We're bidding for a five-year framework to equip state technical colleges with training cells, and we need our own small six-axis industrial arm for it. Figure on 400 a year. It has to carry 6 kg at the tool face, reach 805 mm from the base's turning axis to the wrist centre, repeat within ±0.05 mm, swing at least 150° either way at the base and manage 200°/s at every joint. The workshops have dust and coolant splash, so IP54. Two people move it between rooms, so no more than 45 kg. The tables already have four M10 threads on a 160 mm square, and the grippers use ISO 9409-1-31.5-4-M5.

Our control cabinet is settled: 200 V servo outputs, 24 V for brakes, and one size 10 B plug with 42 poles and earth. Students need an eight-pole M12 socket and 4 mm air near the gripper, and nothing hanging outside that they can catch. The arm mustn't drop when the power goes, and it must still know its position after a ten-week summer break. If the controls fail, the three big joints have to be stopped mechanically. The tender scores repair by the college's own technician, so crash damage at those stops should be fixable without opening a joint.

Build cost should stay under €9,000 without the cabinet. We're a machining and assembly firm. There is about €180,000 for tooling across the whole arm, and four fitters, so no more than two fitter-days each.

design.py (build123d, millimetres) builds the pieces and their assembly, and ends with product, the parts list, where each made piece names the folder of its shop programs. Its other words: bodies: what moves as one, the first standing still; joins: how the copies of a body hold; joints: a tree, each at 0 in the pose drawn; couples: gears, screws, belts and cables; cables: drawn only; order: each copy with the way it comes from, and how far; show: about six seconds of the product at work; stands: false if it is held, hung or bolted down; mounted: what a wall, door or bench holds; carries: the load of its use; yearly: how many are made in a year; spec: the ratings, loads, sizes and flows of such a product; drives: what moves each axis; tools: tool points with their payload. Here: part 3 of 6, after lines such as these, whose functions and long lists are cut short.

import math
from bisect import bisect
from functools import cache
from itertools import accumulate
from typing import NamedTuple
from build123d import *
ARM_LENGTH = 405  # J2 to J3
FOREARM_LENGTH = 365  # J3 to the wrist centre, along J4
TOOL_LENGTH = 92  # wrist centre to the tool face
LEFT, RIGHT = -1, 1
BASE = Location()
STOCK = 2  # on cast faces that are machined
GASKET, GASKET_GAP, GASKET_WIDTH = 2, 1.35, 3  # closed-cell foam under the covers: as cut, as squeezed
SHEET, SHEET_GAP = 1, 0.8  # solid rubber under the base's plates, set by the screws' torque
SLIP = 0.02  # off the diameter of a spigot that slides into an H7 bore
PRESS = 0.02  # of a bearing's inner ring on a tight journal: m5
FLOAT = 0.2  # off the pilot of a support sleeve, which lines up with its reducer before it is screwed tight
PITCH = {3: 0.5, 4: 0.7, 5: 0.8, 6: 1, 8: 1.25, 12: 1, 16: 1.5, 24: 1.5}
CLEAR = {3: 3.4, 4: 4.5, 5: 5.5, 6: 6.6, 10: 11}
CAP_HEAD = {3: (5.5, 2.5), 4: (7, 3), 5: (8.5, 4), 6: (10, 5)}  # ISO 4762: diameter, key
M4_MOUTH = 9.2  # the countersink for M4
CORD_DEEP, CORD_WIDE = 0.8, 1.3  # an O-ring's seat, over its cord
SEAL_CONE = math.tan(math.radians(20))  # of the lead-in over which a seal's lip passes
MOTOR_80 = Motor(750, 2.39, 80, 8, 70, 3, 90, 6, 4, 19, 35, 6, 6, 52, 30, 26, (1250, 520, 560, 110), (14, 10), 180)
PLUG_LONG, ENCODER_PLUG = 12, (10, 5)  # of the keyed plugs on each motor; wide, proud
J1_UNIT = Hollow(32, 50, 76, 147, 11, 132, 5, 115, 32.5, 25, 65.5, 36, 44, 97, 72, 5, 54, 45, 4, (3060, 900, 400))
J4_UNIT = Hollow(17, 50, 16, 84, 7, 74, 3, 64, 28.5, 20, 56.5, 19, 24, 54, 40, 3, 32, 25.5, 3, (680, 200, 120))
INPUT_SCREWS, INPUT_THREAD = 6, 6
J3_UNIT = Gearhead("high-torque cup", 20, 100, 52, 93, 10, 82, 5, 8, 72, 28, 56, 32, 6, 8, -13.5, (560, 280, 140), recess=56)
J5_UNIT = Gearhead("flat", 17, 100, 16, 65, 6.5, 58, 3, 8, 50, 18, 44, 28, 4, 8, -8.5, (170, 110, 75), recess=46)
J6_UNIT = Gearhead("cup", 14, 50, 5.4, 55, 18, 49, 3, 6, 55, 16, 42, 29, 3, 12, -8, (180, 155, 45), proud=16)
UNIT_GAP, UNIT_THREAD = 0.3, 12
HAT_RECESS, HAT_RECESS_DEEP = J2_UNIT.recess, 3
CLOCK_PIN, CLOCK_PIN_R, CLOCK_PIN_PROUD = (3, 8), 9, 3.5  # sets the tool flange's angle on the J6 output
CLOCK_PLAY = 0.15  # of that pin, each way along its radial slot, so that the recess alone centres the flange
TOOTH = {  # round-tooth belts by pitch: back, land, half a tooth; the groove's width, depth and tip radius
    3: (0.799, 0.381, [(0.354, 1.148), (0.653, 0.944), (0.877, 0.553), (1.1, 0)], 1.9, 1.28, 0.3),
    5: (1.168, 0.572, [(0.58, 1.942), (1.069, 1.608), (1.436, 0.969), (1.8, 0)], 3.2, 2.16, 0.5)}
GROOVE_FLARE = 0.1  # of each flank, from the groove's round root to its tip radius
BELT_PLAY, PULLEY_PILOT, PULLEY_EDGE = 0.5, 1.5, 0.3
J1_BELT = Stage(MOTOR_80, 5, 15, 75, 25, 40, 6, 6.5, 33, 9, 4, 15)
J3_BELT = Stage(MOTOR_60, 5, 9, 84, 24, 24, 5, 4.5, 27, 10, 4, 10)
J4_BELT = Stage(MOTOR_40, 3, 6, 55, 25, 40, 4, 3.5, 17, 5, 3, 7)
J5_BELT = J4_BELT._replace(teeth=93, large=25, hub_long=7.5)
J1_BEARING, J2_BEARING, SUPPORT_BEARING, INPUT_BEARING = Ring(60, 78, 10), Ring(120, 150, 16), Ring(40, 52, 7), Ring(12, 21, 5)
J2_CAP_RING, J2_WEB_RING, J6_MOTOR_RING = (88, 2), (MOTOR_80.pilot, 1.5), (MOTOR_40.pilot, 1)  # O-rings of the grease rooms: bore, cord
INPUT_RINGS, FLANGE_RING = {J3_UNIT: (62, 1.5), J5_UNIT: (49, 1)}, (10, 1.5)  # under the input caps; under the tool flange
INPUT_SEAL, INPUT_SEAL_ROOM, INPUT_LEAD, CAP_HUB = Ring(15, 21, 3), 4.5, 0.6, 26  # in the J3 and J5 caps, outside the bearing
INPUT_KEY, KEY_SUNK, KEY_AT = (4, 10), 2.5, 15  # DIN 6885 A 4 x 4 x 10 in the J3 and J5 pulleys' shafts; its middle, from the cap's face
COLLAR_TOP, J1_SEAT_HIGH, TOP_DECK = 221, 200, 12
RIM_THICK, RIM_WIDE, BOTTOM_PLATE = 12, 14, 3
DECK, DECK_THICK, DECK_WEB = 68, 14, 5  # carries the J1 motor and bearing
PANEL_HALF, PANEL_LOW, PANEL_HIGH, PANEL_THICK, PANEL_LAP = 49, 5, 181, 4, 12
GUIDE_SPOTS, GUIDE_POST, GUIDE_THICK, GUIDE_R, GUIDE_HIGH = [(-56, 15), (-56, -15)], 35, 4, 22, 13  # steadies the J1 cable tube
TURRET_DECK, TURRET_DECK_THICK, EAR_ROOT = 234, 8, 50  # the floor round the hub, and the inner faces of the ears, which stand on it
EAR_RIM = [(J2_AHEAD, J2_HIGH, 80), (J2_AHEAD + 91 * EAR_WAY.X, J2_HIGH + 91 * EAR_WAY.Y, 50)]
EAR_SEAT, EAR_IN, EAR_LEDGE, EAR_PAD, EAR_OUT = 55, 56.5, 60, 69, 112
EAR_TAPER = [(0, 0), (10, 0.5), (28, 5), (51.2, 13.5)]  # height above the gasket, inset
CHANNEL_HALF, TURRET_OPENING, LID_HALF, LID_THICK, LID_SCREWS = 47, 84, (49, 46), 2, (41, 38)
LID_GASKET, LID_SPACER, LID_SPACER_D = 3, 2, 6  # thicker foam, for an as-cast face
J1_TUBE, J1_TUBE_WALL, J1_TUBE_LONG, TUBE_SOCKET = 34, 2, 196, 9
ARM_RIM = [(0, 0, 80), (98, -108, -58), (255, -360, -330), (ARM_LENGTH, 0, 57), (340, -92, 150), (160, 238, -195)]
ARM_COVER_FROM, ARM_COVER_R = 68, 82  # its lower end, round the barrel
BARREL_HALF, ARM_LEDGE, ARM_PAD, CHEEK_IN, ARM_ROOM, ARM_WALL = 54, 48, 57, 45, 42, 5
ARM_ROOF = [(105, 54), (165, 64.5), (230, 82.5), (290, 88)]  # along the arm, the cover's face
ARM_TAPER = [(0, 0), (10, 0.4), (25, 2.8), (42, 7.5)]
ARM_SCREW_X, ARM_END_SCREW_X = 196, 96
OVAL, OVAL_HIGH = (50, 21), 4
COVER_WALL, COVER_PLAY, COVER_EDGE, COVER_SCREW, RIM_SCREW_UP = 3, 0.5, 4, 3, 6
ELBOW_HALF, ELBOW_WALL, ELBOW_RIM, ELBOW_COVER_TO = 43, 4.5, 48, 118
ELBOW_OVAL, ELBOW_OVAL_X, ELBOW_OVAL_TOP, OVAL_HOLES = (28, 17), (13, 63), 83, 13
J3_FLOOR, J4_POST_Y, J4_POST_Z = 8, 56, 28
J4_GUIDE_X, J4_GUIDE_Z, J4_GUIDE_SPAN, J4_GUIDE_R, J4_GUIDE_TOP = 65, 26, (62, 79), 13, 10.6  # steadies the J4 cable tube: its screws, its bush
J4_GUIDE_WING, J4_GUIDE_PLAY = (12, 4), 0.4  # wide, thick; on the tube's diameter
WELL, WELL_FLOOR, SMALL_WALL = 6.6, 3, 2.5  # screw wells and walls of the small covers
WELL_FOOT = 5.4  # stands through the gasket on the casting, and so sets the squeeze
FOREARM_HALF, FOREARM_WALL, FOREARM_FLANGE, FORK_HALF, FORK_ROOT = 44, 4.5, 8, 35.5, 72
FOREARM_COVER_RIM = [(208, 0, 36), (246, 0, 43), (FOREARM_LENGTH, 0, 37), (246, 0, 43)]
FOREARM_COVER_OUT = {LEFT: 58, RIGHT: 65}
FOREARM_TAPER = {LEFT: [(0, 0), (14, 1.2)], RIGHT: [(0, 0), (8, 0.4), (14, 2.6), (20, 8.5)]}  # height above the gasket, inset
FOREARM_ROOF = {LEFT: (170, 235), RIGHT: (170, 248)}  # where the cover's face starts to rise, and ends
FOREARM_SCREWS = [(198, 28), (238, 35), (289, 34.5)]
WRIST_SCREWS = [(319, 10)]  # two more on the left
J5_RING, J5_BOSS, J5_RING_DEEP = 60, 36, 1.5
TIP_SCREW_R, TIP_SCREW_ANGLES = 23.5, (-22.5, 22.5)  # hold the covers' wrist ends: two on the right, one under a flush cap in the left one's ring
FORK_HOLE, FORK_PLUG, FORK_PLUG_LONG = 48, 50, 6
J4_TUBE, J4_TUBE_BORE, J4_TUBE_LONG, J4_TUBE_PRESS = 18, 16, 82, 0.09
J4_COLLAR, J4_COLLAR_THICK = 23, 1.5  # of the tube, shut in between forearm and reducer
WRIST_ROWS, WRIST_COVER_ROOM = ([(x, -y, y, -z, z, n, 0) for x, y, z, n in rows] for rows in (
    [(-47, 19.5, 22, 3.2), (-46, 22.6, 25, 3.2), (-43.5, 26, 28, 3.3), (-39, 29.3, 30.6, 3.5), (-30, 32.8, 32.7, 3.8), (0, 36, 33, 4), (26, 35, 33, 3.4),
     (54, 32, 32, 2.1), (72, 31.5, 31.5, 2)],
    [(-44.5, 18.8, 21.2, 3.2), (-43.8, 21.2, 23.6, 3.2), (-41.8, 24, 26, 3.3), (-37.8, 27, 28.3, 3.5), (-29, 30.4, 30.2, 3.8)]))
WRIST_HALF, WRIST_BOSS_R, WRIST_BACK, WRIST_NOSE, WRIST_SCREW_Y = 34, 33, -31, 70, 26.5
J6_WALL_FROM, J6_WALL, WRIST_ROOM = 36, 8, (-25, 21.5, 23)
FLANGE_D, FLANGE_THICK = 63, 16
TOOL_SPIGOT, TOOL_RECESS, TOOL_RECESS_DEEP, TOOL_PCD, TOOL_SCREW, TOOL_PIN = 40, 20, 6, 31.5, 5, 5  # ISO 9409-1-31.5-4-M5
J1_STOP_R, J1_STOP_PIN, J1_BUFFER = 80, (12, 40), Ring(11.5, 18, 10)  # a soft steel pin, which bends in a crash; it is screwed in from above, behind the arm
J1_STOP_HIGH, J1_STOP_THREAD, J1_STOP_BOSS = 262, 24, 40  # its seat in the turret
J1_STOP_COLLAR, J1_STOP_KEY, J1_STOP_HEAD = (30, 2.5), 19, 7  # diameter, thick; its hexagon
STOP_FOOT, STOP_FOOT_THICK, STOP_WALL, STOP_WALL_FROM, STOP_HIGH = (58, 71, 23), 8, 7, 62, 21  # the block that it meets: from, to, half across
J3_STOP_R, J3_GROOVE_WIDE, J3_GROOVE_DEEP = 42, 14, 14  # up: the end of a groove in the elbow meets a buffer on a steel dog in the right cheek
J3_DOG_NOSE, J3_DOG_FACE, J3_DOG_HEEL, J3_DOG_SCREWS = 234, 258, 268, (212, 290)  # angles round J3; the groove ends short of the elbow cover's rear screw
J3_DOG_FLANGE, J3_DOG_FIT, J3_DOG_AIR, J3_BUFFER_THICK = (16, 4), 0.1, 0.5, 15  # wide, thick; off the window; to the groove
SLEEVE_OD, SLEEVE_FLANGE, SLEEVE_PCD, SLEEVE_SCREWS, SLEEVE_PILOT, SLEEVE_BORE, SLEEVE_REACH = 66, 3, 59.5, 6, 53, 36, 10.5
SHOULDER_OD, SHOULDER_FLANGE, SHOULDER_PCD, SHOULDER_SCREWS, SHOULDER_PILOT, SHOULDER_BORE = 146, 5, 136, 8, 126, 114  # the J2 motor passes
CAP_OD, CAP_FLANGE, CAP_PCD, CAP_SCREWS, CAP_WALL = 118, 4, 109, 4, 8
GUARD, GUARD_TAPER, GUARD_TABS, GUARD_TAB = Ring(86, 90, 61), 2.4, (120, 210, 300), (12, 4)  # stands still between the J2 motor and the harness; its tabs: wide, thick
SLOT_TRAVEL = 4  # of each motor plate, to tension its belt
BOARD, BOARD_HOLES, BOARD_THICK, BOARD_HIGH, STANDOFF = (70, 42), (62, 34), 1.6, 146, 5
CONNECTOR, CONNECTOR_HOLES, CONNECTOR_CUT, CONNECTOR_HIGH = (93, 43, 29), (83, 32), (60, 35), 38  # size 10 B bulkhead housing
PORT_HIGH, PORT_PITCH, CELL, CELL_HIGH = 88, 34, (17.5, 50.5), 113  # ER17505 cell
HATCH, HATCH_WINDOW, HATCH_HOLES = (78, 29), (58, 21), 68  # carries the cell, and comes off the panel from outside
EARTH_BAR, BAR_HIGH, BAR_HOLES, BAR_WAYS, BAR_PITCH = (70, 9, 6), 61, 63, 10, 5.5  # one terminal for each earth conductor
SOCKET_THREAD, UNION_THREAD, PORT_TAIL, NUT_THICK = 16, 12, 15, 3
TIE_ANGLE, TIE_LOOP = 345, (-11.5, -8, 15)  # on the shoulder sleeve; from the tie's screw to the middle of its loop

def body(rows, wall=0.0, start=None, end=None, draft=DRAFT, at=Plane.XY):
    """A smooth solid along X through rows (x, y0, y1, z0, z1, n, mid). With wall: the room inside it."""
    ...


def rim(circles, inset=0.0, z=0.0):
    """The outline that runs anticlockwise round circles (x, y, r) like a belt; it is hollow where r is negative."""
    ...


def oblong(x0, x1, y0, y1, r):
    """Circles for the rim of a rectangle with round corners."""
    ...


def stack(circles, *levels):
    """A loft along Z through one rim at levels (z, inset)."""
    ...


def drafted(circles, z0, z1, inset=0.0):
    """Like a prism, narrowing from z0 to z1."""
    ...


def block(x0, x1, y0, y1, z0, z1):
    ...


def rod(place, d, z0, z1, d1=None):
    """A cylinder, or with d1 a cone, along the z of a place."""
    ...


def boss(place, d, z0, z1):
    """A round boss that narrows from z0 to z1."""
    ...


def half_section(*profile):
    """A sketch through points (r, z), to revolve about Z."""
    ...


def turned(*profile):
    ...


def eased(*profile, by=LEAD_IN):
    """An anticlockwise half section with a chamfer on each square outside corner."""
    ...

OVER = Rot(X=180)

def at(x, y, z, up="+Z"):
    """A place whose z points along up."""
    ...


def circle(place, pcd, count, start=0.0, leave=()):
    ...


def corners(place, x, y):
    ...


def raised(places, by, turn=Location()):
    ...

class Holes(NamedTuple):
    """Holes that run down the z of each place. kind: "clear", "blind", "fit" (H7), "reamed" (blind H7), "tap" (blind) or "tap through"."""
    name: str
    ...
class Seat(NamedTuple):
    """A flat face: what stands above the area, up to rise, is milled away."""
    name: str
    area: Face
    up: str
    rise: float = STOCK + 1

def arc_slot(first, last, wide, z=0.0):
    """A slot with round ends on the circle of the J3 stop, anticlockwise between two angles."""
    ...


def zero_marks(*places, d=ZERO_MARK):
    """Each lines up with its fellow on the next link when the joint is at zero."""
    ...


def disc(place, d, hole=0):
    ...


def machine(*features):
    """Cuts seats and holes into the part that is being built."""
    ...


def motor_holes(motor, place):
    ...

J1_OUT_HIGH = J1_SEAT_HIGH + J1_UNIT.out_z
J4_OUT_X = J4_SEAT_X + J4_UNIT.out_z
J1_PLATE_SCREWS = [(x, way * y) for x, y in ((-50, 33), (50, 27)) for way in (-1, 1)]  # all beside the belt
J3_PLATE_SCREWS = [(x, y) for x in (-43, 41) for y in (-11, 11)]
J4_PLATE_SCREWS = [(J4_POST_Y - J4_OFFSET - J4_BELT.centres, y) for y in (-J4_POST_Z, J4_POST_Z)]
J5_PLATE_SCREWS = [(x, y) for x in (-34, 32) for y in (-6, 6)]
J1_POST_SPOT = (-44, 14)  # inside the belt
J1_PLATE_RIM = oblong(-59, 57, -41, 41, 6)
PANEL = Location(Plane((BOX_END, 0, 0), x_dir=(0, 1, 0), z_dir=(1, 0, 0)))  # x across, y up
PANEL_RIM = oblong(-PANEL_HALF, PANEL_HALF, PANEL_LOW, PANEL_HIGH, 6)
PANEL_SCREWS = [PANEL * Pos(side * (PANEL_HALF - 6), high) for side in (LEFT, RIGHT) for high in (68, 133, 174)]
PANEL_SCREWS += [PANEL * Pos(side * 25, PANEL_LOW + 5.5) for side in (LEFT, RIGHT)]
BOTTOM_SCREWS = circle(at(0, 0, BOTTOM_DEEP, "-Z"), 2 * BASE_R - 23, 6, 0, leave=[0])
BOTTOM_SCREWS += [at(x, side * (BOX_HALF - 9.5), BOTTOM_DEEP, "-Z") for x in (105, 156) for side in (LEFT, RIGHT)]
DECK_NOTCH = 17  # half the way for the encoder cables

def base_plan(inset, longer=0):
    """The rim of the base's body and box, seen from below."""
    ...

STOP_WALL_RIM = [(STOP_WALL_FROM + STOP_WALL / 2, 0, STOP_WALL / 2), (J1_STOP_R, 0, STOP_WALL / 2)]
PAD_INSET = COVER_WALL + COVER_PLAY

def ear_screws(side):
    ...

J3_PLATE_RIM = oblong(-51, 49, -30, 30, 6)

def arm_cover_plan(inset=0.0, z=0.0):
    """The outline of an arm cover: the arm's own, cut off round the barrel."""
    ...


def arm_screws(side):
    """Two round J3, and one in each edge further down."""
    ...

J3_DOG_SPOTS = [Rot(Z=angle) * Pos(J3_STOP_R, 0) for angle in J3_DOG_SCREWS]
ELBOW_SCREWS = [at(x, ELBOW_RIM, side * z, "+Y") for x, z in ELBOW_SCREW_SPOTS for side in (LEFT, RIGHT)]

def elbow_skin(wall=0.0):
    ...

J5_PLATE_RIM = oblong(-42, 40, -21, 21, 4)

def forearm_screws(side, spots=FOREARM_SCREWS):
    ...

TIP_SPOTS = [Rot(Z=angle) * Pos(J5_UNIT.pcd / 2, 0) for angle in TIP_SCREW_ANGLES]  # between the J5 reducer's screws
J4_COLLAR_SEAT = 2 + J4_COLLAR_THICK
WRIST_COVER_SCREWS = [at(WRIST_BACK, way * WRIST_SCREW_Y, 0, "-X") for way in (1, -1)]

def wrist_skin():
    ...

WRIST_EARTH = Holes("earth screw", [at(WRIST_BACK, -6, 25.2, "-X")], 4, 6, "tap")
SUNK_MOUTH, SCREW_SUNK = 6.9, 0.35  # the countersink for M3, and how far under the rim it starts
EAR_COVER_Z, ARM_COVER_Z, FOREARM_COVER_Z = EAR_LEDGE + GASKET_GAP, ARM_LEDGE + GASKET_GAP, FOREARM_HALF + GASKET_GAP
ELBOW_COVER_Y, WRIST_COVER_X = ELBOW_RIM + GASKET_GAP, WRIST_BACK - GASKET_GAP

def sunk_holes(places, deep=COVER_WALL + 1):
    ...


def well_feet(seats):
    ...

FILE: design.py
def well_holes(seats):
    """Through the foot and floor of each screw well."""
    return [boss(place, CLEAR[COVER_SCREW] + 0.2, 0, GASKET_GAP + WELL_FLOOR) for place in seats]


def wells(seats, notch, wall=0.0):
    """The rooms of the screw heads, open along notch(place); with wall, the plastic round them."""
    low, out = GASKET_GAP + (-1 if wall else WELL_FLOOR), []
    for place in seats:
        r, way = WELL / 2 + wall, notch(place)
        shape = stack([(0, 0, r), (*way, r)], (low, 0), (40, -0.5)) if way else rod(BASE, 2 * r, low, 40, 2 * r + 1)
        out.append(place * shape)
    return out


def roof(points, inset, ends, low):
    """All that lies under a line (x, z) which is level before and after its points."""
    run = [(x, 0, z - inset) for x, z in points]
    (x0, _, z0), (x1, _, z1) = run[0], run[-1]
    skirt = Wire.make_polygon([(x1, 0, z1), (ends[1], 0, z1), (ends[1], 0, low), (ends[0], 0, low), (ends[0], 0, z0), (x0, 0, z0)], close=False)
    side = Face(Wire([Edge.make_spline(run, [(1, 0, 0), (1, 0, 0)]), *skirt.edges()]))
    return Solid.extrude(Pos(0, -100, 0) * side, (0, 200, 0))


def round_top(solid, r):
    """Rounds the edges between the faces that look up and the sides."""
    tops = [edge for face in solid.faces() if face.normal_at().Z > 0.8 for edge in face.edges()]
    return solid.solid().fillet(r, [edge for edge in tops if tops.count(edge) == 1])


def ellipse(place, size, z0, z1, inset=0.0, lean=0.2):
    return place * Solid.make_loft([Wire([Edge.make_ellipse(size[0] / 2 - by, size[1] / 2 - by, Plane.XY.offset(z))])
                                    for z, by in ((z0, inset + lean * (z0 - z1)), (z1, inset))], ruled=True)


def ear_shape(wall):
    levels = [(EAR_COVER_Z + up, inset + wall) for up, inset in EAR_TAPER]
    return round_top(stack(EAR_RIM, *levels) & block(-99, 199, 199, 499, 0, EAR_OUT - wall - 0.01), COVER_EDGE + 1.5 - wall)


EAR_COVER_HOLES = sunk_holes(raised(ear_screws(RIGHT), -SCREW_SUNK))


@cache
def ear_cover_moulding():
    with BuildPart() as cover:
        add(ear_shape(0))
        add(ear_shape(COVER_WALL), mode=Mode.SUBTRACT)
    return cover.part


def make_ear_cover():
    with BuildPart() as cover:
        add(ear_cover_moulding())
        machine(EAR_COVER_HOLES)
    return cover.part


def arm_cover_shape(wall):
    sides = stack(ARM_RIM, *((ARM_COVER_Z + up, inset + wall) for up, inset in ARM_TAPER))
    with BuildPart() as shape:
        add(round_top(sides & roof(ARM_ROOF, wall, (-100, ARM_LENGTH + 80), ARM_LEDGE), COVER_EDGE - wall))
        add(rod(BASE, 2 * (ARM_COVER_R + wall), ARM_COVER_Z, ARM_ROOF[1][1], 2 * (ARM_COVER_R + wall) + 0.8), mode=Mode.SUBTRACT)
        add(stack(oblong(-100, ARM_COVER_FROM + wall, -100, 100, 5), (ARM_COVER_Z, 0), (ARM_ROOF[1][1], -0.4)), mode=Mode.SUBTRACT)
        add(ellipse(ARM_OVAL, OVAL, -wall - 1, OVAL_HIGH - wall, wall))
    return shape.part


ARM_OVAL = at(ARM_LENGTH, 0, ARM_ROOF[-1][1]) * Rot(Z=90)
ARM_END_SCREW = at(ARM_END_SCREW_X, 0, ARM_ROOF[0][1])
ARM_COVER_HOLES = sunk_holes([*raised(arm_screws(RIGHT), -SCREW_SUNK), ARM_END_SCREW], COVER_WALL + 1.5)


@cache
def arm_cover_moulding(side):
    with BuildPart() as cover:
        add(arm_cover_shape(0))
        add(arm_cover_shape(COVER_WALL), mode=Mode.SUBTRACT)
        add(rod(ARM_END_SCREW, 12, -1, ARM_LEDGE + STOCK - ARM_ROOF[0][1], 11))
        add([rod(ARM_OVAL * Pos(way * OVAL_HOLES / 2, 0), 4, OVAL_HIGH, OVAL_HIGH - 1.5, 3.6) for way in (-1, 1)], mode=Mode.SUBTRACT)
        if side == LEFT:
            mirror(about=Plane.XY, mode=Mode.REPLACE)
    return cover.part


def flipped(place):
    """The same place on the left of its link."""
    (x, y, z), (u, v, w) = place.position, Plane(place).z_dir
    return at(x, y, -z, (u, v, -w)) if abs(w) < 0.9 else at(x, y, -z, "-Z")


def arm_cover_holes(side):
    return ARM_COVER_HOLES._replace(places=[place if side == RIGHT else flipped(place) for place in ARM_COVER_HOLES.places])


def make_right_arm_cover():
    with BuildPart() as cover:
        add(arm_cover_moulding(RIGHT))
        machine(arm_cover_holes(RIGHT))
    return cover.part


def make_left_arm_cover():
    with BuildPart() as cover:
        add(arm_cover_moulding(LEFT))
        machine(arm_cover_holes(LEFT))
    return cover.part


def elbow_cover_shape(wall):
    with BuildPart() as shape:
        add(elbow_skin(wall) if wall else elbow_skin())
        add(block(-80, ELBOW_COVER_TO + (5 if wall else -GASKET_GAP), ELBOW_COVER_Y - bool(wall), 100, -60, 60), mode=Mode.INTERSECT)
        for x in ELBOW_OVAL_X:
            add(ellipse(at(x, ELBOW_OVAL_TOP, 0, "+Y") * Rot(Z=90), ELBOW_OVAL, -8 - wall, -wall, wall, 0.1))
        add(wells(ELBOW_SCREWS, lambda place: wall and (0, -math.copysign(9, place.position.Z)), wall and 1.8), mode=Mode.SUBTRACT)
    return shape.part


def make_elbow_cover():
    with BuildPart() as cover:
        add(elbow_cover_shape(0))
        add(elbow_cover_shape(SMALL_WALL), mode=Mode.SUBTRACT)
        add([rod(at(x, ELBOW_OVAL_TOP, way * OVAL_HOLES / 2, "+Y"), 3, 0, -1.2, 2.7) for x in ELBOW_OVAL_X for way in (-1, 1)], mode=Mode.SUBTRACT)
        add(well_feet(ELBOW_SCREWS))
        add(well_holes(ELBOW_SCREWS), mode=Mode.SUBTRACT)
    return cover.part


def tip_screws(side):
    """A cover's wrist end stands on the J5 sleeve or the J5 cap."""
    if side == LEFT:
        return [at(FOREARM_LENGTH + TIP_SCREW_R, 0, FOREARM_HALF + SLEEVE_FLANGE)]
    return [at(FOREARM_LENGTH, 0, FOREARM_HALF - J5_UNIT.in_z) * spot for spot in TIP_SPOTS]


def forearm_cover_shape(side, wall):
    """Built on the right of the forearm; the left one is turned over to fit."""
    top, (x0, x1) = FOREARM_COVER_OUT[side], FOREARM_ROOF[side]
    sides = stack(FOREARM_COVER_RIM, *((FOREARM_COVER_Z + up, inset + wall * (1 + inset / 30)) for up, inset in FOREARM_TAPER[side]))
    seats = forearm_screws(RIGHT)
    with BuildPart() as shape:
        add(round_top(sides & roof([(x0, FOREARM_COVER_Z + 5), (x1, top)], wall, (x0 - 9, FOREARM_LENGTH + 50), FOREARM_HALF), COVER_EDGE - 0.5 - wall))
        add(wells(seats, lambda place: (-5 * (place.position.X < x0 + 40), math.copysign(12, place.position.Y)), wall and 1.8), mode=Mode.SUBTRACT)
        add(wells(tip_screws(side), lambda place: (12, 0) if side == RIGHT else None, wall and 1.8), mode=Mode.SUBTRACT)
        if side == LEFT:
            add(wells(forearm_screws(RIGHT, WRIST_SCREWS), lambda place: None, wall and 1.8), mode=Mode.SUBTRACT)
            inner, outer, floor = J5_BOSS / 2 - wall, J5_RING / 2 + wall, top - J5_RING_DEEP - wall
            add(Pos(FOREARM_LENGTH, 0) * turned((inner + 1, floor), (outer - 1, floor), (outer + 0.3, top + 1), (inner - 0.3, top + 1)), mode=Mode.SUBTRACT)
    return shape.part


def side_screws(side):
    return forearm_screws(RIGHT, FOREARM_SCREWS + WRIST_SCREWS * (side == LEFT))

def forearm_cover(side):
    with BuildPart() as cover:
        add(forearm_cover_shape(side, 0))
        add(forearm_cover_shape(side, SMALL_WALL), mode=Mode.SUBTRACT)
        add(well_feet(side_screws(side) + tip_screws(side)))
        add(well_holes(side_screws(side) + tip_screws(side)), mode=Mode.SUBTRACT)
    return cover.part


def make_left_forearm_cover():
    return forearm_cover(LEFT)


def make_right_forearm_cover():
    return forearm_cover(RIGHT)


def make_wrist_cover():
    def notch(place):
        return math.copysign(12, place.position.Y), 0
    with BuildPart() as cover:
        add(wrist_skin())
        add(block(-60, WRIST_COVER_X, -50, 50, -50, 50), mode=Mode.INTERSECT)
        add(body(WRIST_COVER_ROOM) - wells(WRIST_COVER_SCREWS, notch, 1.8), mode=Mode.SUBTRACT)
        add(wells(WRIST_COVER_SCREWS, notch), mode=Mode.SUBTRACT)
        add(well_feet(WRIST_COVER_SCREWS))
        add(well_holes(WRIST_COVER_SCREWS), mode=Mode.SUBTRACT)
    return cover.part


# ================================================================ gaskets, each flat on z = 0
def gasket(outline, opening, screws=(), hole=WELL_FOOT + 0.2, reach=0, thick=GASKET):
    """A band between two faces, with an eye at each screw (x, y) that may reach out along y to the band."""
    with BuildPart() as piece:
        with BuildSketch():
            add(outline)
            add(opening, mode=Mode.SUBTRACT)
            if screws:
                eye = hole + 2 * GASKET_WIDTH + 0.4
                with Locations(*((x, y + math.copysign(reach / 2, y)) for x, y in screws)):
                    SlotOverall(eye + reach, eye, rotation=90) if reach else Circle(eye / 2)
                add(outline, mode=Mode.INTERSECT)
                with Locations(*screws):
                    Circle(hole / 2, mode=Mode.SUBTRACT)
        extrude(amount=thick)
    return piece.part


def flat_spots(places, frame=BASE):
    return [tuple((frame.inverse() * place).position)[:2] for place in places]


def slice_of(solid, frame):
    """The outline of a solid in the plane of a place."""
    return Face(((frame.inverse() * solid) & Face.make_rect(500, 500)).face().outer_wire())


ELBOW_GASKET, WRIST_GASKET = at(0, ELBOW_RIM, 0, "+Y"), at(WRIST_BACK, 0, 0, "-X")
ELBOW_END_GASKET = at(ELBOW_COVER_TO, 0, 0, "-X")
LID_RIM = oblong(-LID_HALF[0], LID_HALF[0], -LID_HALF[1], LID_HALF[1], 8)
LID_SPOTS = flat_spots(corners(BASE, *LID_SCREWS))
HATCH_RIM, HATCH_OPENING = (oblong(-wide / 2, wide / 2, -high / 2, high / 2, r) for (wide, high), r in ((HATCH, 5), (HATCH_WINDOW, 2)))
HATCH_SPOTS = [(way * HATCH_HOLES / 2, 0) for way in (-1, 1)]


def make_lid_gasket():
    return gasket(Face(rim(LID_RIM)), disc(BASE, TURRET_OPENING), LID_SPOTS, LID_SPACER_D + 0.4, thick=LID_GASKET)


def make_ear_gasket():
    return gasket(Face(rim(EAR_RIM, 0.2)), Face(rim(EAR_RIM, PAD_INSET - 0.1)))


def make_arm_gasket():
    return gasket(arm_cover_plan(0.2), arm_cover_plan(PAD_INSET - 0.1))


def make_elbow_gasket():
    front = Pos(ELBOW_COVER_TO - GASKET + 50, 0) * Face.make_rect(100, 200)
    return gasket(slice_of(elbow_skin(), ELBOW_GASKET) - front, slice_of(elbow_skin(ELBOW_WALL), ELBOW_GASKET), flat_spots(ELBOW_SCREWS, ELBOW_GASKET), reach=12)


def make_elbow_end_gasket():
    """An arch between the cover's open end and the housing's nose."""
    below = Pos(ELBOW_RIM - 100, 0) * Face.make_rect(200, 200)
    return gasket(slice_of(elbow_skin(), ELBOW_END_GASKET) - below, slice_of(elbow_skin(ELBOW_WALL), ELBOW_END_GASKET))


def forearm_gasket(side):
    return gasket(Face(rim(FOREARM_COVER_RIM)), Face(rim(FOREARM_COVER_RIM, GASKET_WIDTH + 0.2)), flat_spots(side_screws(side)), reach=32)


def make_left_forearm_gasket():
    return forearm_gasket(LEFT)


def make_right_forearm_gasket():
    return forearm_gasket(RIGHT)


def make_wrist_gasket():
    z0, z1, y = WRIST_ROOM
    lug = WRIST_EARTH.places[0].position.Z + 4.3  # the opening clears the earth lug, either way up
    opening = Face(rim(oblong(-y - 1, y + 1, z0 - 1, -z0 + 1, 8))) + Face(rim(oblong(-y + 6, y - 6, -lug, lug, 8)))
    return gasket(slice_of(wrist_skin(), WRIST_GASKET), opening, flat_spots(WRIST_COVER_SCREWS, WRIST_GASKET))


def make_panel_gasket():
    opening = oblong(PANEL_LAP - PANEL_HALF, PANEL_HALF - PANEL_LAP, PANEL_LOW + PANEL_LAP + 1, PANEL_HIGH - PANEL_LAP, 6)
    return gasket(Face(rim(PANEL_RIM)), Face(rim(opening)), flat_spots(PANEL_SCREWS, PANEL), CLEAR[4], thick=SHEET)


def make_hatch_gasket():
    return gasket(Face(rim(HATCH_RIM)), Face(rim(HATCH_OPENING)), HATCH_SPOTS, CLEAR[3], thick=SHEET)


def make_bottom_gasket():
    return gasket(Face(base_plan(3.5)), Face(base_plan(RIM_WIDE + 1, RIM_WIDE - 6.5)), flat_spots(BOTTOM_SCREWS), CLEAR[3], thick=SHEET)


# ================================================================ plates, each flat on z = 0
class Plate(NamedTuple):
    """What the laser cuts, and the holes that are drilled afterwards."""
    outline: Face
    thick: float
    holes: tuple = ()


def plate(sheet):
    with BuildPart() as piece:
        extrude(sheet.outline, amount=sheet.thick, dir=(0, 0, 1))
        if sheet.holes:
            machine(*sheet.holes)
    return piece.part


def pierced(outline, *openings):
    """An outline less round holes (x, y, d) and other wires."""
    wires = [o if isinstance(o, Wire) else Wire.make_circle(o[2] / 2, Plane((o[0], o[1], 0))) for o in openings]
    return (outline - [Face(wire) for wire in wires]).face()


def tapped(name, spots, d, thick):
    return Holes(name, [at(x, y, thick) for x, y in spots], d, thick, "tap through")


def motor_plate(stage, outline, screws, screw, *holes, open_from=99):
    """Lies between a motor's face (z = 0) and its pulley; the slots run along the belt, and beyond open_from out through the edge."""
    r, half = CLEAR[screw] / 2, SLOT_TRAVEL / 2
    slots = [rim([(x - half, y, r), (x + half + 20 * (x > open_from), y, r)]) for x, y in screws]
    taps = tapped("motor screws", flat_spots(motor_holes(stage.motor, BASE)), stage.motor.screw, stage.plate)
    return Plate(pierced(outline, (0, 0, stage.motor.pilot + 0.2), *slots), stage.plate, (taps, *holes))


J4_WING = (J4_PLATE_SCREWS[0][0] - 6.5, J4_PLATE_SCREWS[0][0] + 6.5)
J1_PLATE = motor_plate(J1_BELT, pierced(Face(rim(J1_PLATE_RIM)), rim(oblong(MOTOR_80.frame / 2, 70, -DECK_NOTCH, DECK_NOTCH, 5))), J1_PLATE_SCREWS, 5,
                       tapped("clip post", [J1_POST_SPOT], 5, J1_BELT.plate), open_from=0)
J3_PLATE = motor_plate(J3_BELT, Face(rim(J3_PLATE_RIM)), J3_PLATE_SCREWS, 4)
J4_PLATE = motor_plate(J4_BELT, (Face(rim(oblong(-20, 20, -20.5, 20.5, 3))) + Face(rim(oblong(*J4_WING, -J4_POST_Z - 5, J4_POST_Z + 5, 2)))).face(), J4_PLATE_SCREWS, 4)
J5_PLATE = motor_plate(J5_BELT, Face(rim(J5_PLATE_RIM)), J5_PLATE_SCREWS, 4)
LID = Plate(pierced(Face(rim(LID_RIM)), *((x, y, CLEAR[3]) for x, y in LID_SPOTS)), LID_THICK)
BOTTOM = Plate(Face(base_plan(3.5)), BOTTOM_PLATE, (sunk_holes([at(x, y, 0, "-Z") for x, y in flat_spots(BOTTOM_SCREWS)], BOTTOM_PLATE),))
CONNECTOR_SPOTS = flat_spots(corners(Pos(0, CONNECTOR_HIGH), CONNECTOR_HOLES[0] / 2, CONNECTOR_HOLES[1] / 2))
BOARD_SPOTS = flat_spots(corners(BASE, BOARD_HOLES[0] / 2, BOARD_HOLES[1] / 2))
HOLDER_SPOTS, BAR_SPOTS = ([(way * x, 0) for way in (-1, 1)] for x in (15, BAR_HOLES / 2))
EARTH_SPOT = (0, PORT_HIGH - 12)  # takes the site's earth lead
HATCH_PLATE = Plate(pierced(Face(rim(HATCH_RIM)), *((x, y, CLEAR[3] + 0.6) for x, y in HATCH_SPOTS)), PANEL_THICK, (tapped("cell holder", HOLDER_SPOTS, 3, PANEL_THICK),))
PANEL_PLATE = Plate(
    pierced(Face(rim(PANEL_RIM)), *((x, y, CLEAR[4]) for x, y in flat_spots(PANEL_SCREWS, PANEL)),
            rim(oblong(-CONNECTOR_CUT[0] / 2, CONNECTOR_CUT[0] / 2, CONNECTOR_HIGH - CONNECTOR_CUT[1] / 2, CONNECTOR_HIGH + CONNECTOR_CUT[1] / 2, 3)),
            (PORT_PITCH / 2, PORT_HIGH, SOCKET_THREAD + 0.3), (-PORT_PITCH / 2, PORT_HIGH, UNION_THREAD + 0.3), Pos(0, CELL_HIGH) * rim(HATCH_OPENING)), PANEL_THICK,
    (tapped("connector and earth screws", [*CONNECTOR_SPOTS, EARTH_SPOT], 4, PANEL_THICK),
     tapped("standoffs, hatch and earth bar", [(x, y + high) for spots, high in ((BOARD_SPOTS, BOARD_HIGH), (HATCH_SPOTS, CELL_HIGH), (BAR_SPOTS, BAR_HIGH))
                                               for x, y in spots], 3, PANEL_THICK)))


def make_j1_motor_plate():
    return plate(J1_PLATE)


def make_j3_motor_plate():
    return plate(J3_PLATE)


def make_j4_motor_plate():
    return plate(J4_PLATE)


def make_j5_motor_plate():
    return plate(J5_PLATE)


def make_turret_lid():
    return plate(LID)


def make_bottom_plate():
    return plate(BOTTOM)


def make_connector_panel():
    return plate(PANEL_PLATE)


def make_cell_hatch():
    return plate(HATCH_PLATE)


def make_encoder_board():
    half_x, half_y = BOARD[0] / 2, BOARD[1] / 2
    return plate(Plate(pierced(Face(rim(oblong(-half_x, half_x, -half_y, half_y, 2))), *((x, y, 3.2) for x, y in BOARD_SPOTS)), BOARD_THICK))


class Turning(NamedTuple):
    """A half section (r, z), and what is milled afterwards."""
    profile: list
    holes: tuple = ()
    teeth: tuple = ()  # stage, from z, to z


def tip_radius(stage, teeth):
    return stage.radius(teeth) - TOOTH[stage.pitch][1]


def groove(stage, teeth):
    """Circles for the rim of one tooth space on +X: a round root, flared flanks, and a radius at each tip."""
    *_, wide, deep, edge = TOOTH[stage.pitch]
    tip = tip_radius(stage, teeth)
    centre = tip - 0.9 * edge
    way = Vector(1, 0).rotate(Axis.Z, math.degrees(math.asin((wide / 2 + GROOVE_FLARE + edge) / centre)))
    (x, y, _), (u, v, _) = way * centre, way * (centre + edge + wide / 2 + 0.001)
    return [(tip - deep + wide / 2, 0, wide / 2), (x, -y, -edge), (u, -v, wide / 2), (u, v, wide / 2), (x, y, -edge)]


def pulley_outline(stage, teeth):
    """The toothed face of a pulley; the first tooth space lies on +X."""
    space = Face(rim(groove(stage, teeth))) & disc(BASE, 2 * tip_radius(stage, teeth) + 0.04)
    return (disc(Rot(Z=180 / teeth), 2 * tip_radius(stage, teeth)) - [place * space.face() for place in circle(BASE, 0, teeth)]).face()


def grooves(stage, teeth, z0, z1):
    """All that lies round a pulley's teeth."""
    around = Face(Wire.make_circle(tip_radius(stage, teeth) + 0.2), [pulley_outline(stage, teeth).outer_wire()])
    return Solid.extrude(Pos(0, 0, z0) * around, (0, 0, z1 - z0))


def turning(work):
    with BuildPart() as piece:
        revolve(half_section(*work.profile), Axis.Z)
        if work.holes:
            machine(*work.holes)
        if work.teeth:
            stage, z0, z1 = work.teeth
            add(grooves(stage, stage.large, z0, z1), mode=Mode.SUBTRACT)
    return piece.part


def bolt_circle(name, z, pcd, count, screw, deep, start=0.0):
    return Holes(name, circle(at(0, 0, z), pcd, count, start), CLEAR[screw], deep)


def jacking(name, z, pcd, screw, *angles):
    return Holes(name, [at(0, 0, z) * Rot(Z=angle) * Pos(pcd / 2, 0) for angle in angles], screw, z, "tap through")


def pulley(stage):
    """Its recess sits on the reducer's input end at z = 0."""
    tip, recess, bore_r, top = tip_radius(stage, stage.large), J4_UNIT.in_d / 2, J4_UNIT.bore / 2, stage.face - PULLEY_PILOT
    return Turning(eased((bore_r, 0), (recess, 0), (recess, -PULLEY_PILOT), (tip, -PULLEY_PILOT), (tip, top), (bore_r, top), by=PULLEY_EDGE),
                   (bolt_circle("screws", top, J4_UNIT.in_pcd, INPUT_SCREWS, 3, top),), (stage, -PULLEY_PILOT, top))


def pulley_shaft(stage, unit):
    """In one with the reducer's input shaft; the cap's face lies on z = 0. The seal runs on a hard land, against whose end a screw clamps two bearings and the wave generator."""
    tip, r, land, top, end = tip_radius(stage, stage.large), INPUT_BEARING.bore / 2, INPUT_SEAL.bore / 2, BELT_PLAY + stage.face, unit.in_z - unit.out_z + 0.2
    cone = [(land - INPUT_LEAD, -INPUT_SEAL_ROOM), (land, INPUT_LEAD / SEAL_CONE - INPUT_SEAL_ROOM)]
    return Turning(eased((0, end), (r, end), (r, -INPUT_SEAL_ROOM), *cone, (land, BELT_PLAY), (tip, BELT_PLAY), (tip, top), (0, top), by=PULLEY_EDGE),
                   (Seat("keyway", KEY_SEAT * Face(rim(KEY_RIM)), "+X"), Holes("end screw", [at(0, 0, end, "-Z")], 5, 10, "tap")), (stage, BELT_PLAY, top))


def input_cap(unit, spots=()):
    """Closes a reducer's input side on an O-ring, under its flange screws; its hub carries the pulley's seal and bearing. Its flange seats on z = 0."""
    r, spigot, thick = INPUT_BEARING.od / 2, (unit.recess - SLIP) / 2, -unit.in_z - unit.flange
    step, end = thick - INPUT_BEARING.wide, thick - INPUT_SEAL_ROOM - INPUT_BEARING.wide
    screws = bolt_circle("screws", thick, unit.pcd, unit.screws, unit.screw, thick)
    return Turning(eased((r, end), (CAP_HUB / 2, end), (CAP_HUB / 2, step), (spigot, step), (spigot, 0), (unit.od / 2, 0), (unit.od / 2, thick), (r, thick), by=PULLEY_EDGE),
                   (screws._replace(places=screws.places + raised(spots, thick)),))


def sleeve(od, flange, pilot, pilot_long, bearing, fit, reach, bore_d, mouth):
    """Its flange seats on z = 0; the journal carries a bearing against a shoulder."""
    shoulder, journal, spigot, end = bearing.bore / 2 + (bearing.od - bearing.bore) / 6, (bearing.bore + fit) / 2, (pilot - FLOAT) / 2, -reach - bearing.wide
    step = [(shoulder, -reach), (shoulder, -pilot_long)] * (pilot_long < reach)
    return eased((bore_d / 2, end), (journal, end), (journal, -reach), *step, (spigot, -pilot_long),
                 (spigot, 0), (od / 2, 0), (od / 2, flange), (bore_d / 2 + mouth, flange), (bore_d / 2, flange - mouth))


J1_SHAFT_TOP = J1_SEAT_HIGH + J1_UNIT.in_z
J1_SHAFT_END = J1_SHAFT_TOP - DECK + J1_BELT.middle + J1_BELT.wide / 2 - BELT_PLAY
J1_SHAFT_WEB, J1_SHAFT_BORE, J1_JOURNAL = 7, 54, J1_SHAFT_TOP - DECK
J1_BODY_R, J1_JOURNAL_R, J1_COLLAR_R = J1_BEARING.bore / 2 - 0.25, (J1_BEARING.bore + PRESS) / 2, J1_BEARING.bore / 2 + 2.5
J1_TIP_R, J1_TEETH_FROM = tip_radius(J1_BELT, J1_BELT.large), J1_SHAFT_END - J1_BELT.face
J1_SHAFT = Turning(  # its recess sits on the reducer's input end at z = 0
    eased((J1_UNIT.bore / 2, 0), (J1_UNIT.in_d / 2, 0), (J1_UNIT.in_d / 2, -PULLEY_PILOT), (J1_BODY_R, -PULLEY_PILOT), (J1_BODY_R, J1_JOURNAL - J1_BEARING.wide - 2),
          (J1_JOURNAL_R, J1_JOURNAL - J1_BEARING.wide - 1), (J1_JOURNAL_R, J1_JOURNAL), (J1_COLLAR_R, J1_JOURNAL), (J1_COLLAR_R, J1_TEETH_FROM),
          (J1_TIP_R, J1_TEETH_FROM), (J1_TIP_R, J1_SHAFT_END), (J1_SHAFT_BORE / 2, J1_SHAFT_END), (J1_SHAFT_BORE / 2, J1_SHAFT_WEB), (J1_UNIT.bore / 2, J1_SHAFT_WEB)),
    (Holes("screws", circle(at(0, 0, 0, "-Z"), J1_UNIT.in_pcd, INPUT_SCREWS), CLEAR[J1_UNIT.in_screw], J1_SHAFT_WEB),),
    (J1_BELT, J1_TEETH_FROM, J1_SHAFT_END))
KEY_SEAT = at(INPUT_BEARING.bore / 2 - KEY_SUNK, 0, -KEY_AT, "+X") * Rot(Z=90)
KEY_RIM = [(way * (INPUT_KEY[1] - INPUT_KEY[0]) / 2, 0, INPUT_KEY[0] / 2) for way in (-1, 1)]
J3_PULLEY, J5_PULLEY, WRIST_PULLEY = pulley_shaft(J3_BELT, J3_UNIT), pulley_shaft(J5_BELT, J5_UNIT), pulley(J4_BELT)
J3_CAP, J5_CAP = input_cap(J3_UNIT), input_cap(J5_UNIT, TIP_SPOTS)
SHOULDER_REACH = EAR_PAD - BARREL_HALF + 0.5
TIE_HOLE = jacking("harness tie", SHOULDER_FLANGE, SHOULDER_PCD, 4, TIE_ANGLE)
GUARD_HOLES = jacking("cable guard", SHOULDER_FLANGE, SHOULDER_PCD, 4, *GUARD_TABS)
SHOULDER_SLEEVE = Turning(sleeve(SHOULDER_OD, SHOULDER_FLANGE, SHOULDER_PILOT, SHOULDER_REACH, J2_BEARING, -SLIP, SHOULDER_REACH, SHOULDER_BORE, 4),
                          (bolt_circle("screws", SHOULDER_FLANGE, SHOULDER_PCD, SHOULDER_SCREWS, 4, SHOULDER_FLANGE, 7.5),
                           jacking("jacking screws", SHOULDER_FLANGE, SHOULDER_PCD, 4, 75, 255), TIE_HOLE, GUARD_HOLES))
SLEEVE_TIP_HOLE = Holes("screw of the cover's end", [at(TIP_SCREW_R, 0, SLEEVE_FLANGE)], COVER_SCREW, 6.5, "tap")
SUPPORT_SLEEVE = Turning(sleeve(SLEEVE_OD, SLEEVE_FLANGE, SLEEVE_PILOT, 7, SUPPORT_BEARING, PRESS, SLEEVE_REACH, SLEEVE_BORE, 3),
                         (bolt_circle("screws", SLEEVE_FLANGE, SLEEVE_PCD, SLEEVE_SCREWS, 3, SLEEVE_FLANGE, 30),
                          jacking("jacking screws", SLEEVE_FLANGE, SLEEVE_PCD, 3, 0, 180), SLEEVE_TIP_HOLE))
CAP_AIR = 0.1
CAP_LONG, CAP_REBATE = EAR_PAD - EAR_SEAT + HAT_RECESS_DEEP - CAP_AIR, (J2_CAP_RING[0] / 2 + J2_CAP_RING[1], CORD_DEEP * J2_CAP_RING[1] - CAP_AIR)
J2_CAP = Turning(  # its spigot centres the J2 ring in the ear; an O-ring in the spigot's end seals on the floor of the ring's recess
    eased((0, 0), (HAT_RECESS / 2 - CAP_WALL, 0), (HAT_RECESS / 2 - CAP_WALL, CAP_REBATE[1] - CAP_LONG), (CAP_REBATE[0], CAP_REBATE[1] - CAP_LONG),
          (CAP_REBATE[0], -CAP_LONG), (HAT_RECESS / 2 - SLIP / 2, -CAP_LONG), (HAT_RECESS / 2 - SLIP / 2, 0),
          (CAP_OD / 2, 0), (CAP_OD / 2, CAP_FLANGE), (0, CAP_FLANGE), by=PULLEY_EDGE),
    (bolt_circle("screws", CAP_FLANGE, CAP_PCD, CAP_SCREWS, 4, CAP_FLANGE, 45), jacking("jacking screws", CAP_FLANGE, CAP_PCD, 4, 0, 180)))
FORK_PLUG_TURNING = Turning(eased((0, -FORK_PLUG_LONG), (FORK_HOLE / 2 - 0.3, -FORK_PLUG_LONG), (FORK_HOLE / 2 - 0.3, -FORK_PLUG_LONG / 2),
                                  (FORK_PLUG / 2 - 0.05, -FORK_PLUG_LONG / 2), (FORK_PLUG / 2 - 0.05, 0), (0, 0)))
J4_TUBE_R, J4_TUBE_GRIP = (J4_TUBE + J4_TUBE_PRESS) / 2, FOREARM_FLANGE - J4_COLLAR_SEAT
J4_TUBE_TURNING = Turning(eased((J4_TUBE_BORE / 2, 0), (J4_TUBE_R, 0), (J4_TUBE_R, J4_TUBE_GRIP), (J4_COLLAR / 2, J4_TUBE_GRIP),
                                (J4_COLLAR / 2, J4_TUBE_GRIP + J4_COLLAR_THICK), (J4_TUBE / 2, J4_TUBE_GRIP + J4_COLLAR_THICK), (J4_TUBE / 2, J4_TUBE_LONG),
                                (J4_TUBE_BORE / 2, J4_TUBE_LONG), by=0.4))
FLANGE_FACE = TOOL_LENGTH - J6_WALL_FROM - J6_WALL - J6_UNIT.flange - J6_UNIT.out_z
FLANGE_HUB, FLANGE_WEB = 7, 5
FLANGE_SCREWS = circle(at(0, 0, FLANGE_WEB), J6_UNIT.out_pcd, J6_UNIT.out_screws, 15, leave=(0, 1, 4, 7, 10, 11))
CLOCK_SLOT = [(CLOCK_PIN_R + way * CLOCK_PLAY, 0, (CLOCK_PIN[0] + SLIP) / 2) for way in (-1, 1)]
TOOL_FLANGE = Turning(  # its recess sits on the J6 output at z = 0; the face is ISO 9409-1-31.5-4-M5
    eased((0, 0), (J6_UNIT.out_d / 2, 0), (J6_UNIT.out_d / 2, -FLANGE_HUB), (FLANGE_D / 2, -FLANGE_HUB), (FLANGE_D / 2, FLANGE_THICK - FLANGE_HUB),
          (TOOL_SPIGOT / 2 - SLIP / 2, FLANGE_THICK - FLANGE_HUB), (TOOL_SPIGOT / 2 - SLIP / 2, FLANGE_FACE), (TOOL_RECESS / 2, FLANGE_FACE),
          (TOOL_RECESS / 2, FLANGE_FACE - TOOL_RECESS_DEEP), (0, FLANGE_FACE - TOOL_RECESS_DEEP)),
    (Holes("screw heads", raised(FLANGE_SCREWS, FLANGE_FACE - FLANGE_WEB), 6, FLANGE_FACE - FLANGE_WEB, "blind"), Holes("screws", FLANGE_SCREWS, CLEAR[3], FLANGE_WEB),
     Holes("tool screws", circle(at(0, 0, FLANGE_FACE), TOOL_PCD, 4, 45), TOOL_SCREW, 8, "tap"),
     Holes("tool dowel", [at(TOOL_PCD / 2, 0, FLANGE_FACE)], TOOL_PIN, 7, "reamed"),
     Seat("slot of the clocking pin", Face(rim(CLOCK_SLOT, 0, CLOCK_PIN_PROUD + 0.5)), "-Z", CLOCK_PIN[1]), zero_marks(at(FLANGE_D / 2, 0, 3 - FLANGE_HUB, "+X")),
     Holes("O-ring seat", [at(0, 0, 0, "-Z")], FLANGE_RING[0] + 2 * FLANGE_RING[1], CORD_DEEP * FLANGE_RING[1])))
J1_THREAD_END, J1_RELIEF = TURRET_DECK + 3 - J1_STOP_HIGH, (J1_STOP_THREAD - 2.4, 3)  # the thread's relief: diameter, width
J1_HEXAGON = [(*tuple(Vector(J1_STOP_KEY / 2 - 1, 0).rotate(Axis.Z, 60 * k) / math.cos(math.pi / 6))[:2], 1) for k in range(6)]


def j1_stop_pin(relief):
    """Its collar seats on z = 0. The thread is wide enough for a bent nose to come out through it, with its buffer."""
    (d, long), (collar, thick), r, head = J1_STOP_PIN, J1_STOP_COLLAR, J1_STOP_THREAD / 2, round(0.6 * J1_STOP_KEY, 1)
    neck = [(r, -relief[1]), (relief[0] / 2, -relief[1]), (relief[0] / 2, 0)] if relief else [(r, 0)]
    top = thick + J1_STOP_HEAD
    return [(0, -long), (d / 2 - 0.8, -long), (d / 2, 0.8 - long), (d / 2, J1_THREAD_END - 1), (d / 2 + 1, J1_THREAD_END), (r - 1.2, J1_THREAD_END), (r, J1_THREAD_END + 1.2),
            *neck, (collar / 2 - 0.3, 0), (collar / 2, 0.3), (collar / 2, thick - 0.5), (collar / 2 - 0.5, thick), (head, thick), (head, top - 1), (head - 1.7, top), (0, top)]


J1_STOP = Turning(j1_stop_pin(J1_RELIEF), (Seat("hexagon", Pos(0, 0, J1_STOP_COLLAR[1]) * Face(Wire.make_circle(J1_STOP_COLLAR[0] / 2), [rim(J1_HEXAGON)]), "+Z", J1_STOP_HEAD),))


def make_j1_input_shaft():
    return turning(J1_SHAFT)


def make_j3_pulley():
    return turning(J3_PULLEY)


def make_j5_pulley():
    return turning(J5_PULLEY)


def make_j3_cap():
    return turning(J3_CAP)


def make_j5_cap():
    return turning(J5_CAP)


def make_wrist_pulley():
    return turning(WRIST_PULLEY)


def make_shoulder_sleeve():
    return turning(SHOULDER_SLEEVE)


def make_support_sleeve():
    return turning(SUPPORT_SLEEVE)


def make_j2_cap():
    return turning(J2_CAP)


def make_fork_plug():
    return turning(FORK_PLUG_TURNING)


def make_j4_cable_tube():
    return turning(J4_TUBE_TURNING)


def make_tool_flange():
    return turning(TOOL_FLANGE)


def make_j1_stop_pin():
    return turning(J1_STOP)


def make_j1_cable_tube():
    with BuildPart() as tube:
        with BuildSketch():
            Circle(J1_TUBE / 2)
            Circle(J1_TUBE / 2 - J1_TUBE_WALL, mode=Mode.SUBTRACT)
        extrude(amount=J1_TUBE_LONG)
    return tube.part


# ================================================================ stops and cable guides
STOP_EDGE, STOP_FILLET = 5, 3
STOP_CORNERS = oblong(*STOP_FOOT[:2], -STOP_FOOT[2], STOP_FOOT[2], STOP_EDGE)
STOP_NECKS = [(STOP_FOOT[1] + STOP_FILLET, way * (STOP_WALL / 2 + STOP_FILLET), -STOP_FILLET) for way in (-1, 1)]
STOP_FOOT_RIM = [*STOP_CORNERS[:2], STOP_NECKS[0], STOP_WALL_RIM[1], STOP_NECKS[1], *STOP_CORNERS[2:]]
STOP_HOLES = Holes("screws", [at(0, 0, STOP_FOOT_THICK) * Rot(Z=way * 180 / J1_UNIT.screws) * Pos(J1_UNIT.pcd / 2, 0) for way in (-1, 1)],
                   CLEAR[J1_UNIT.screw], STOP_FOOT_THICK)


def make_j1_stop_block():
    """Its foot lies on the J1 reducer's flange, under two of its screws; the nose of its wall is keyed into the base's collar."""
    with BuildPart() as stop_block:
        extrude(Face(rim(STOP_FOOT_RIM)), amount=STOP_FOOT_THICK, dir=(0, 0, 1))
        extrude(Face(rim(STOP_WALL_RIM)), amount=STOP_HIGH, dir=(0, 0, 1))
        machine(STOP_HOLES)
    return stop_block.part


J3_TONGUE_END = ELBOW_HALF - J3_GROOVE_DEEP + J3_DOG_AIR - ARM_PAD
J3_DOG_TURN = Rot(Z=sum(J3_DOG_SCREWS) / 2 - 90)  # the dog lies along its own X
J3_DOG_DRILLING = Holes("screws", [J3_DOG_TURN.inverse() * spot * OVER for spot in J3_DOG_SPOTS], CLEAR[5], J3_DOG_FLANGE[1])


def j3_runner(part, z=0.0):
    """What runs in the elbow's groove, parted at the dog's face: 0 is the buffer, 1 the dog's tongue."""
    whole = arc_slot(J3_DOG_NOSE, J3_DOG_HEEL, J3_GROOVE_WIDE - 2 * J3_DOG_AIR, z)
    return (whole & Rot(Z=J3_DOG_FACE) * Pos(0, (2 * part - 1) * J3_STOP_R, z) * Face.make_rect(4 * J3_STOP_R, 2 * J3_STOP_R)).face()


def j3_dog_levels():
    """Flange, body and tongue: the outline of each at its upper end, and its lower end."""
    (wide, thick), cheek = J3_DOG_FLANGE, CHEEK_IN - ARM_PAD
    levels = (arc_slot(*J3_DOG_SCREWS, wide, thick), 0), (arc_slot(J3_DOG_NOSE, J3_DOG_HEEL, J3_GROOVE_WIDE - J3_DOG_FIT), cheek), (j3_runner(1, cheek), J3_TONGUE_END)
    return [(J3_DOG_TURN.inverse() * outline, low) for outline, low in levels]

def make_j3_stop_dog():
    """Its flange lies on the right cheek on z = 0, round J3; its body fills the cheek's window and roofs the buffer, which comes out with it."""
    with BuildPart() as dog:
        for outline, low in j3_dog_levels():
            extrude(outline, amount=outline.center().Z - low, dir=(0, 0, -1))
        machine(J3_DOG_DRILLING)
    return dog.part


def make_j3_buffer():
    with BuildPart() as buffer:
        extrude(j3_runner(0), amount=J3_BUFFER_THICK, dir=(0, 0, 1))
    return buffer.part


def make_j4_tube_guide():
    """A bush round the J4 cable tube's free end, with a round mouth for the harness. Its wings lie on z = 0, where two countersunk screws centre it; X is the tube's axis."""
    (wide, thick), (x0, x1), axis = J4_GUIDE_WING, (x - J4_GUIDE_X for x in J4_GUIDE_SPAN), at(0, 0, 0, "+X")
    shoulder, throat = J4_OUT_X + FOREARM_FLANGE - J4_TUBE_LONG - J4_GUIDE_X - 0.5, J4_TUBE_BORE / 2 - 0.2
    with BuildPart() as guide:
        add(rod(axis, 2 * J4_GUIDE_R, x0, x1))
        add(block(x0, x1, -J4_GUIDE_R, J4_GUIDE_R, J4_GUIDE_TOP, J4_GUIDE_R), mode=Mode.SUBTRACT)  # under the J4 motor
        extrude(Face(rim([(0, way * J4_GUIDE_Z, wide / 2) for way in (-1, 1)])), amount=thick, dir=(0, 0, 1))
        add(rod(axis, 2 * J4_GUIDE_R, -wide, x0), mode=Mode.SUBTRACT)
        machine(Holes("bush", [axis * Pos(0, 0, x1)], J4_TUBE + J4_GUIDE_PLAY, x1 - shoulder, mouth=J4_TUBE + J4_GUIDE_PLAY + 1),
                Holes("throat", [axis * Pos(0, 0, shoulder)], 2 * throat, shoulder - x0),
                Holes("screws", [at(0, way * J4_GUIDE_Z, thick) for way in (-1, 1)], CLEAR[4], thick, mouth=M4_MOUTH))
        fillet([edge for edge in guide.edges().filter_by(GeomType.CIRCLE) if abs(edge.radius - throat) < 0.01 and abs(edge.arc_center.X - x0) < 0.01], 2)
    return guide.part


def make_j1_tube_guide():
    """A bush round the cable tube's lower end, with a shoulder under it and a bell mouth for the harness. It hangs from its posts on z = 0."""
    shoulder = J1_OUT_HIGH + TUBE_SOCKET - J1_TUBE_LONG - DECK + GUIDE_POST - 0.5
    throat = J1_TUBE / 2 - J1_TUBE_WALL - 0.5
    with BuildPart() as guide:
        extrude(Face(rim([(0, 0, GUIDE_R), *((x, y, 7) for x, y in GUIDE_SPOTS)])), amount=GUIDE_THICK, dir=(0, 0, -1))
        extrude(disc(BASE, 2 * GUIDE_R - 2), amount=GUIDE_HIGH)
        machine(Holes("bush", [at(0, 0, GUIDE_HIGH)], J1_TUBE + 0.6, GUIDE_HIGH - shoulder, mouth=J1_TUBE + 3),
                Holes("throat", [at(0, 0, shoulder)], 2 * throat, shoulder + GUIDE_THICK), Holes("screws", [at(x, y, 0) for x, y in GUIDE_SPOTS], CLEAR[5], GUIDE_THICK))
        fillet([edge for edge in guide.edges().filter_by(GeomType.CIRCLE).group_by(Axis.Z)[0] if abs(edge.radius - throat) < 0.01], 6)
    return guide.part


def guard_openings():
    thick = GUARD_TAB[1]
    return [rod(BASE, GUARD.bore, -GUARD.wide, thick, GUARD.bore + GUARD_TAPER), *(rod(place, CLEAR[4], 0, thick) for place in raised(GUARD_HOLES.places, -SHOULDER_FLANGE))]


def make_j2_cable_guard():
    """A smooth drum round the J2 motor, on which the harness winds. Its tabs lie on the shoulder sleeve on z = 0."""
    wide, thick = GUARD_TAB
    with BuildPart() as guard:
        add(rod(BASE, GUARD.od, -GUARD.wide, thick, GUARD.od + GUARD_TAPER))
        add([Rot(Z=angle) * drafted([(GUARD.bore / 2, 0, wide), (SHOULDER_PCD / 2 - 1, 0, wide / 2)], thick, 0) for angle in GUARD_TABS])
        fillet(guard.edges().sort_by(Axis.Z)[0], 1)
        add(guard_openings(), mode=Mode.SUBTRACT)
    return guard.part


def plain_holes(places, d, deep):
    return Holes("holes", places, d, deep)


def threads(*sets):
    """The tapped holes of a bought piece."""
    return [{"male": False, "d": h.d, "pitch": PITCH[h.d], "from": tuple(p.position), "to": tuple((p * Pos(0, 0, -h.deep)).position)}
            for h in sets for p in h.places]


def revolved(profile, *features):
    with BuildPart() as piece:
        revolve(half_section(*profile), Axis.Z)
        if features:
            machine(*features)
    return piece.part


def ring(bore_d, od, z0, z1):
    return (bore_d / 2, z0), (od / 2, z0), (od / 2, z1), (bore_d / 2, z1)


def keyway(motor, z0, z1):
    return block(0, motor.shaft / 2 + 0.4 * motor.key + 0.2, -motor.key / 2 - 0.01, motor.key / 2 + 0.01, z0, z1)


def across_corners(motor):
    return motor.pcd - CAP_HEAD[motor.screw][0] - 2


def motor_case(motor, z0, z1, inset=0.0):
    """A length of the case: square, with its corners cut back for the screws."""
    with BuildSketch(Plane.XY.offset(z0)) as case:
        Rectangle(motor.frame - 2 * inset, motor.frame - 2 * inset)
        across = across_corners(motor) - 2 * inset
        Rectangle(across, across, rotation=45, mode=Mode.INTERSECT)
        Circle(0.52 * motor.frame - inset, mode=Mode.INTERSECT)
    return Solid.extrude(case.sketch.face(), (0, 0, z1 - z0))


def plug_seat(motor, which):
    """The middle of a plug's foot, with z away from the case, and the plug's size."""
    back = -motor.stator - motor.brake
    if which == "encoder":
        return at(0.5 - (motor.cap or motor.frame) / 2, 0, PLUG_LONG / 2 - motor.long, "-X"), ENCODER_PLUG
    side = (across_corners(motor) if motor.plug_turn % 90 else motor.frame) / 2
    seat = at(-(motor.cap / 2 + side) / 2, 0, back, "-Z") if motor.cap else at(-side, 0, back + PLUG_LONG / 2, "-X")
    return Rot(Z=motor.plug_turn) * seat, motor.plug


def plug(motor, which):
    """A keyed plug."""
    seat, (wide, proud) = plug_seat(motor, which)
    half = PLUG_LONG / 2
    return seat * (block(-wide / 2, wide / 2, -half, half, -1, proud) - block(wide / 2 - 2, wide / 2 - 1, -half, half, proud - 0.6, proud))


def make_stator(motor):
    m, room = motor, motor.frame / 4 + UNIT_GAP
    with BuildPart() as stator:
        with BuildSketch():
            RectangleRounded(m.frame, m.frame, m.frame / 14)
        extrude(amount=-m.flange)
        add([motor_case(m, -m.stator, -m.flange), rod(BASE, m.pilot, 0, m.pilot_high)])
        add(turned((0, -m.stator), (room, -m.stator), (room, -m.flange), (m.shaft / 2 + UNIT_GAP, -m.flange), (m.shaft / 2 + UNIT_GAP, 9), (0, 9)), mode=Mode.SUBTRACT)
        machine(plain_holes(motor_holes(m, BASE), CLEAR[m.screw], m.flange))
    return stator.part


def shaft_thread(motor):
    return plain_holes([at(0, 0, motor.shaft_long)], motor.end_screw, 2.2 * motor.end_screw)
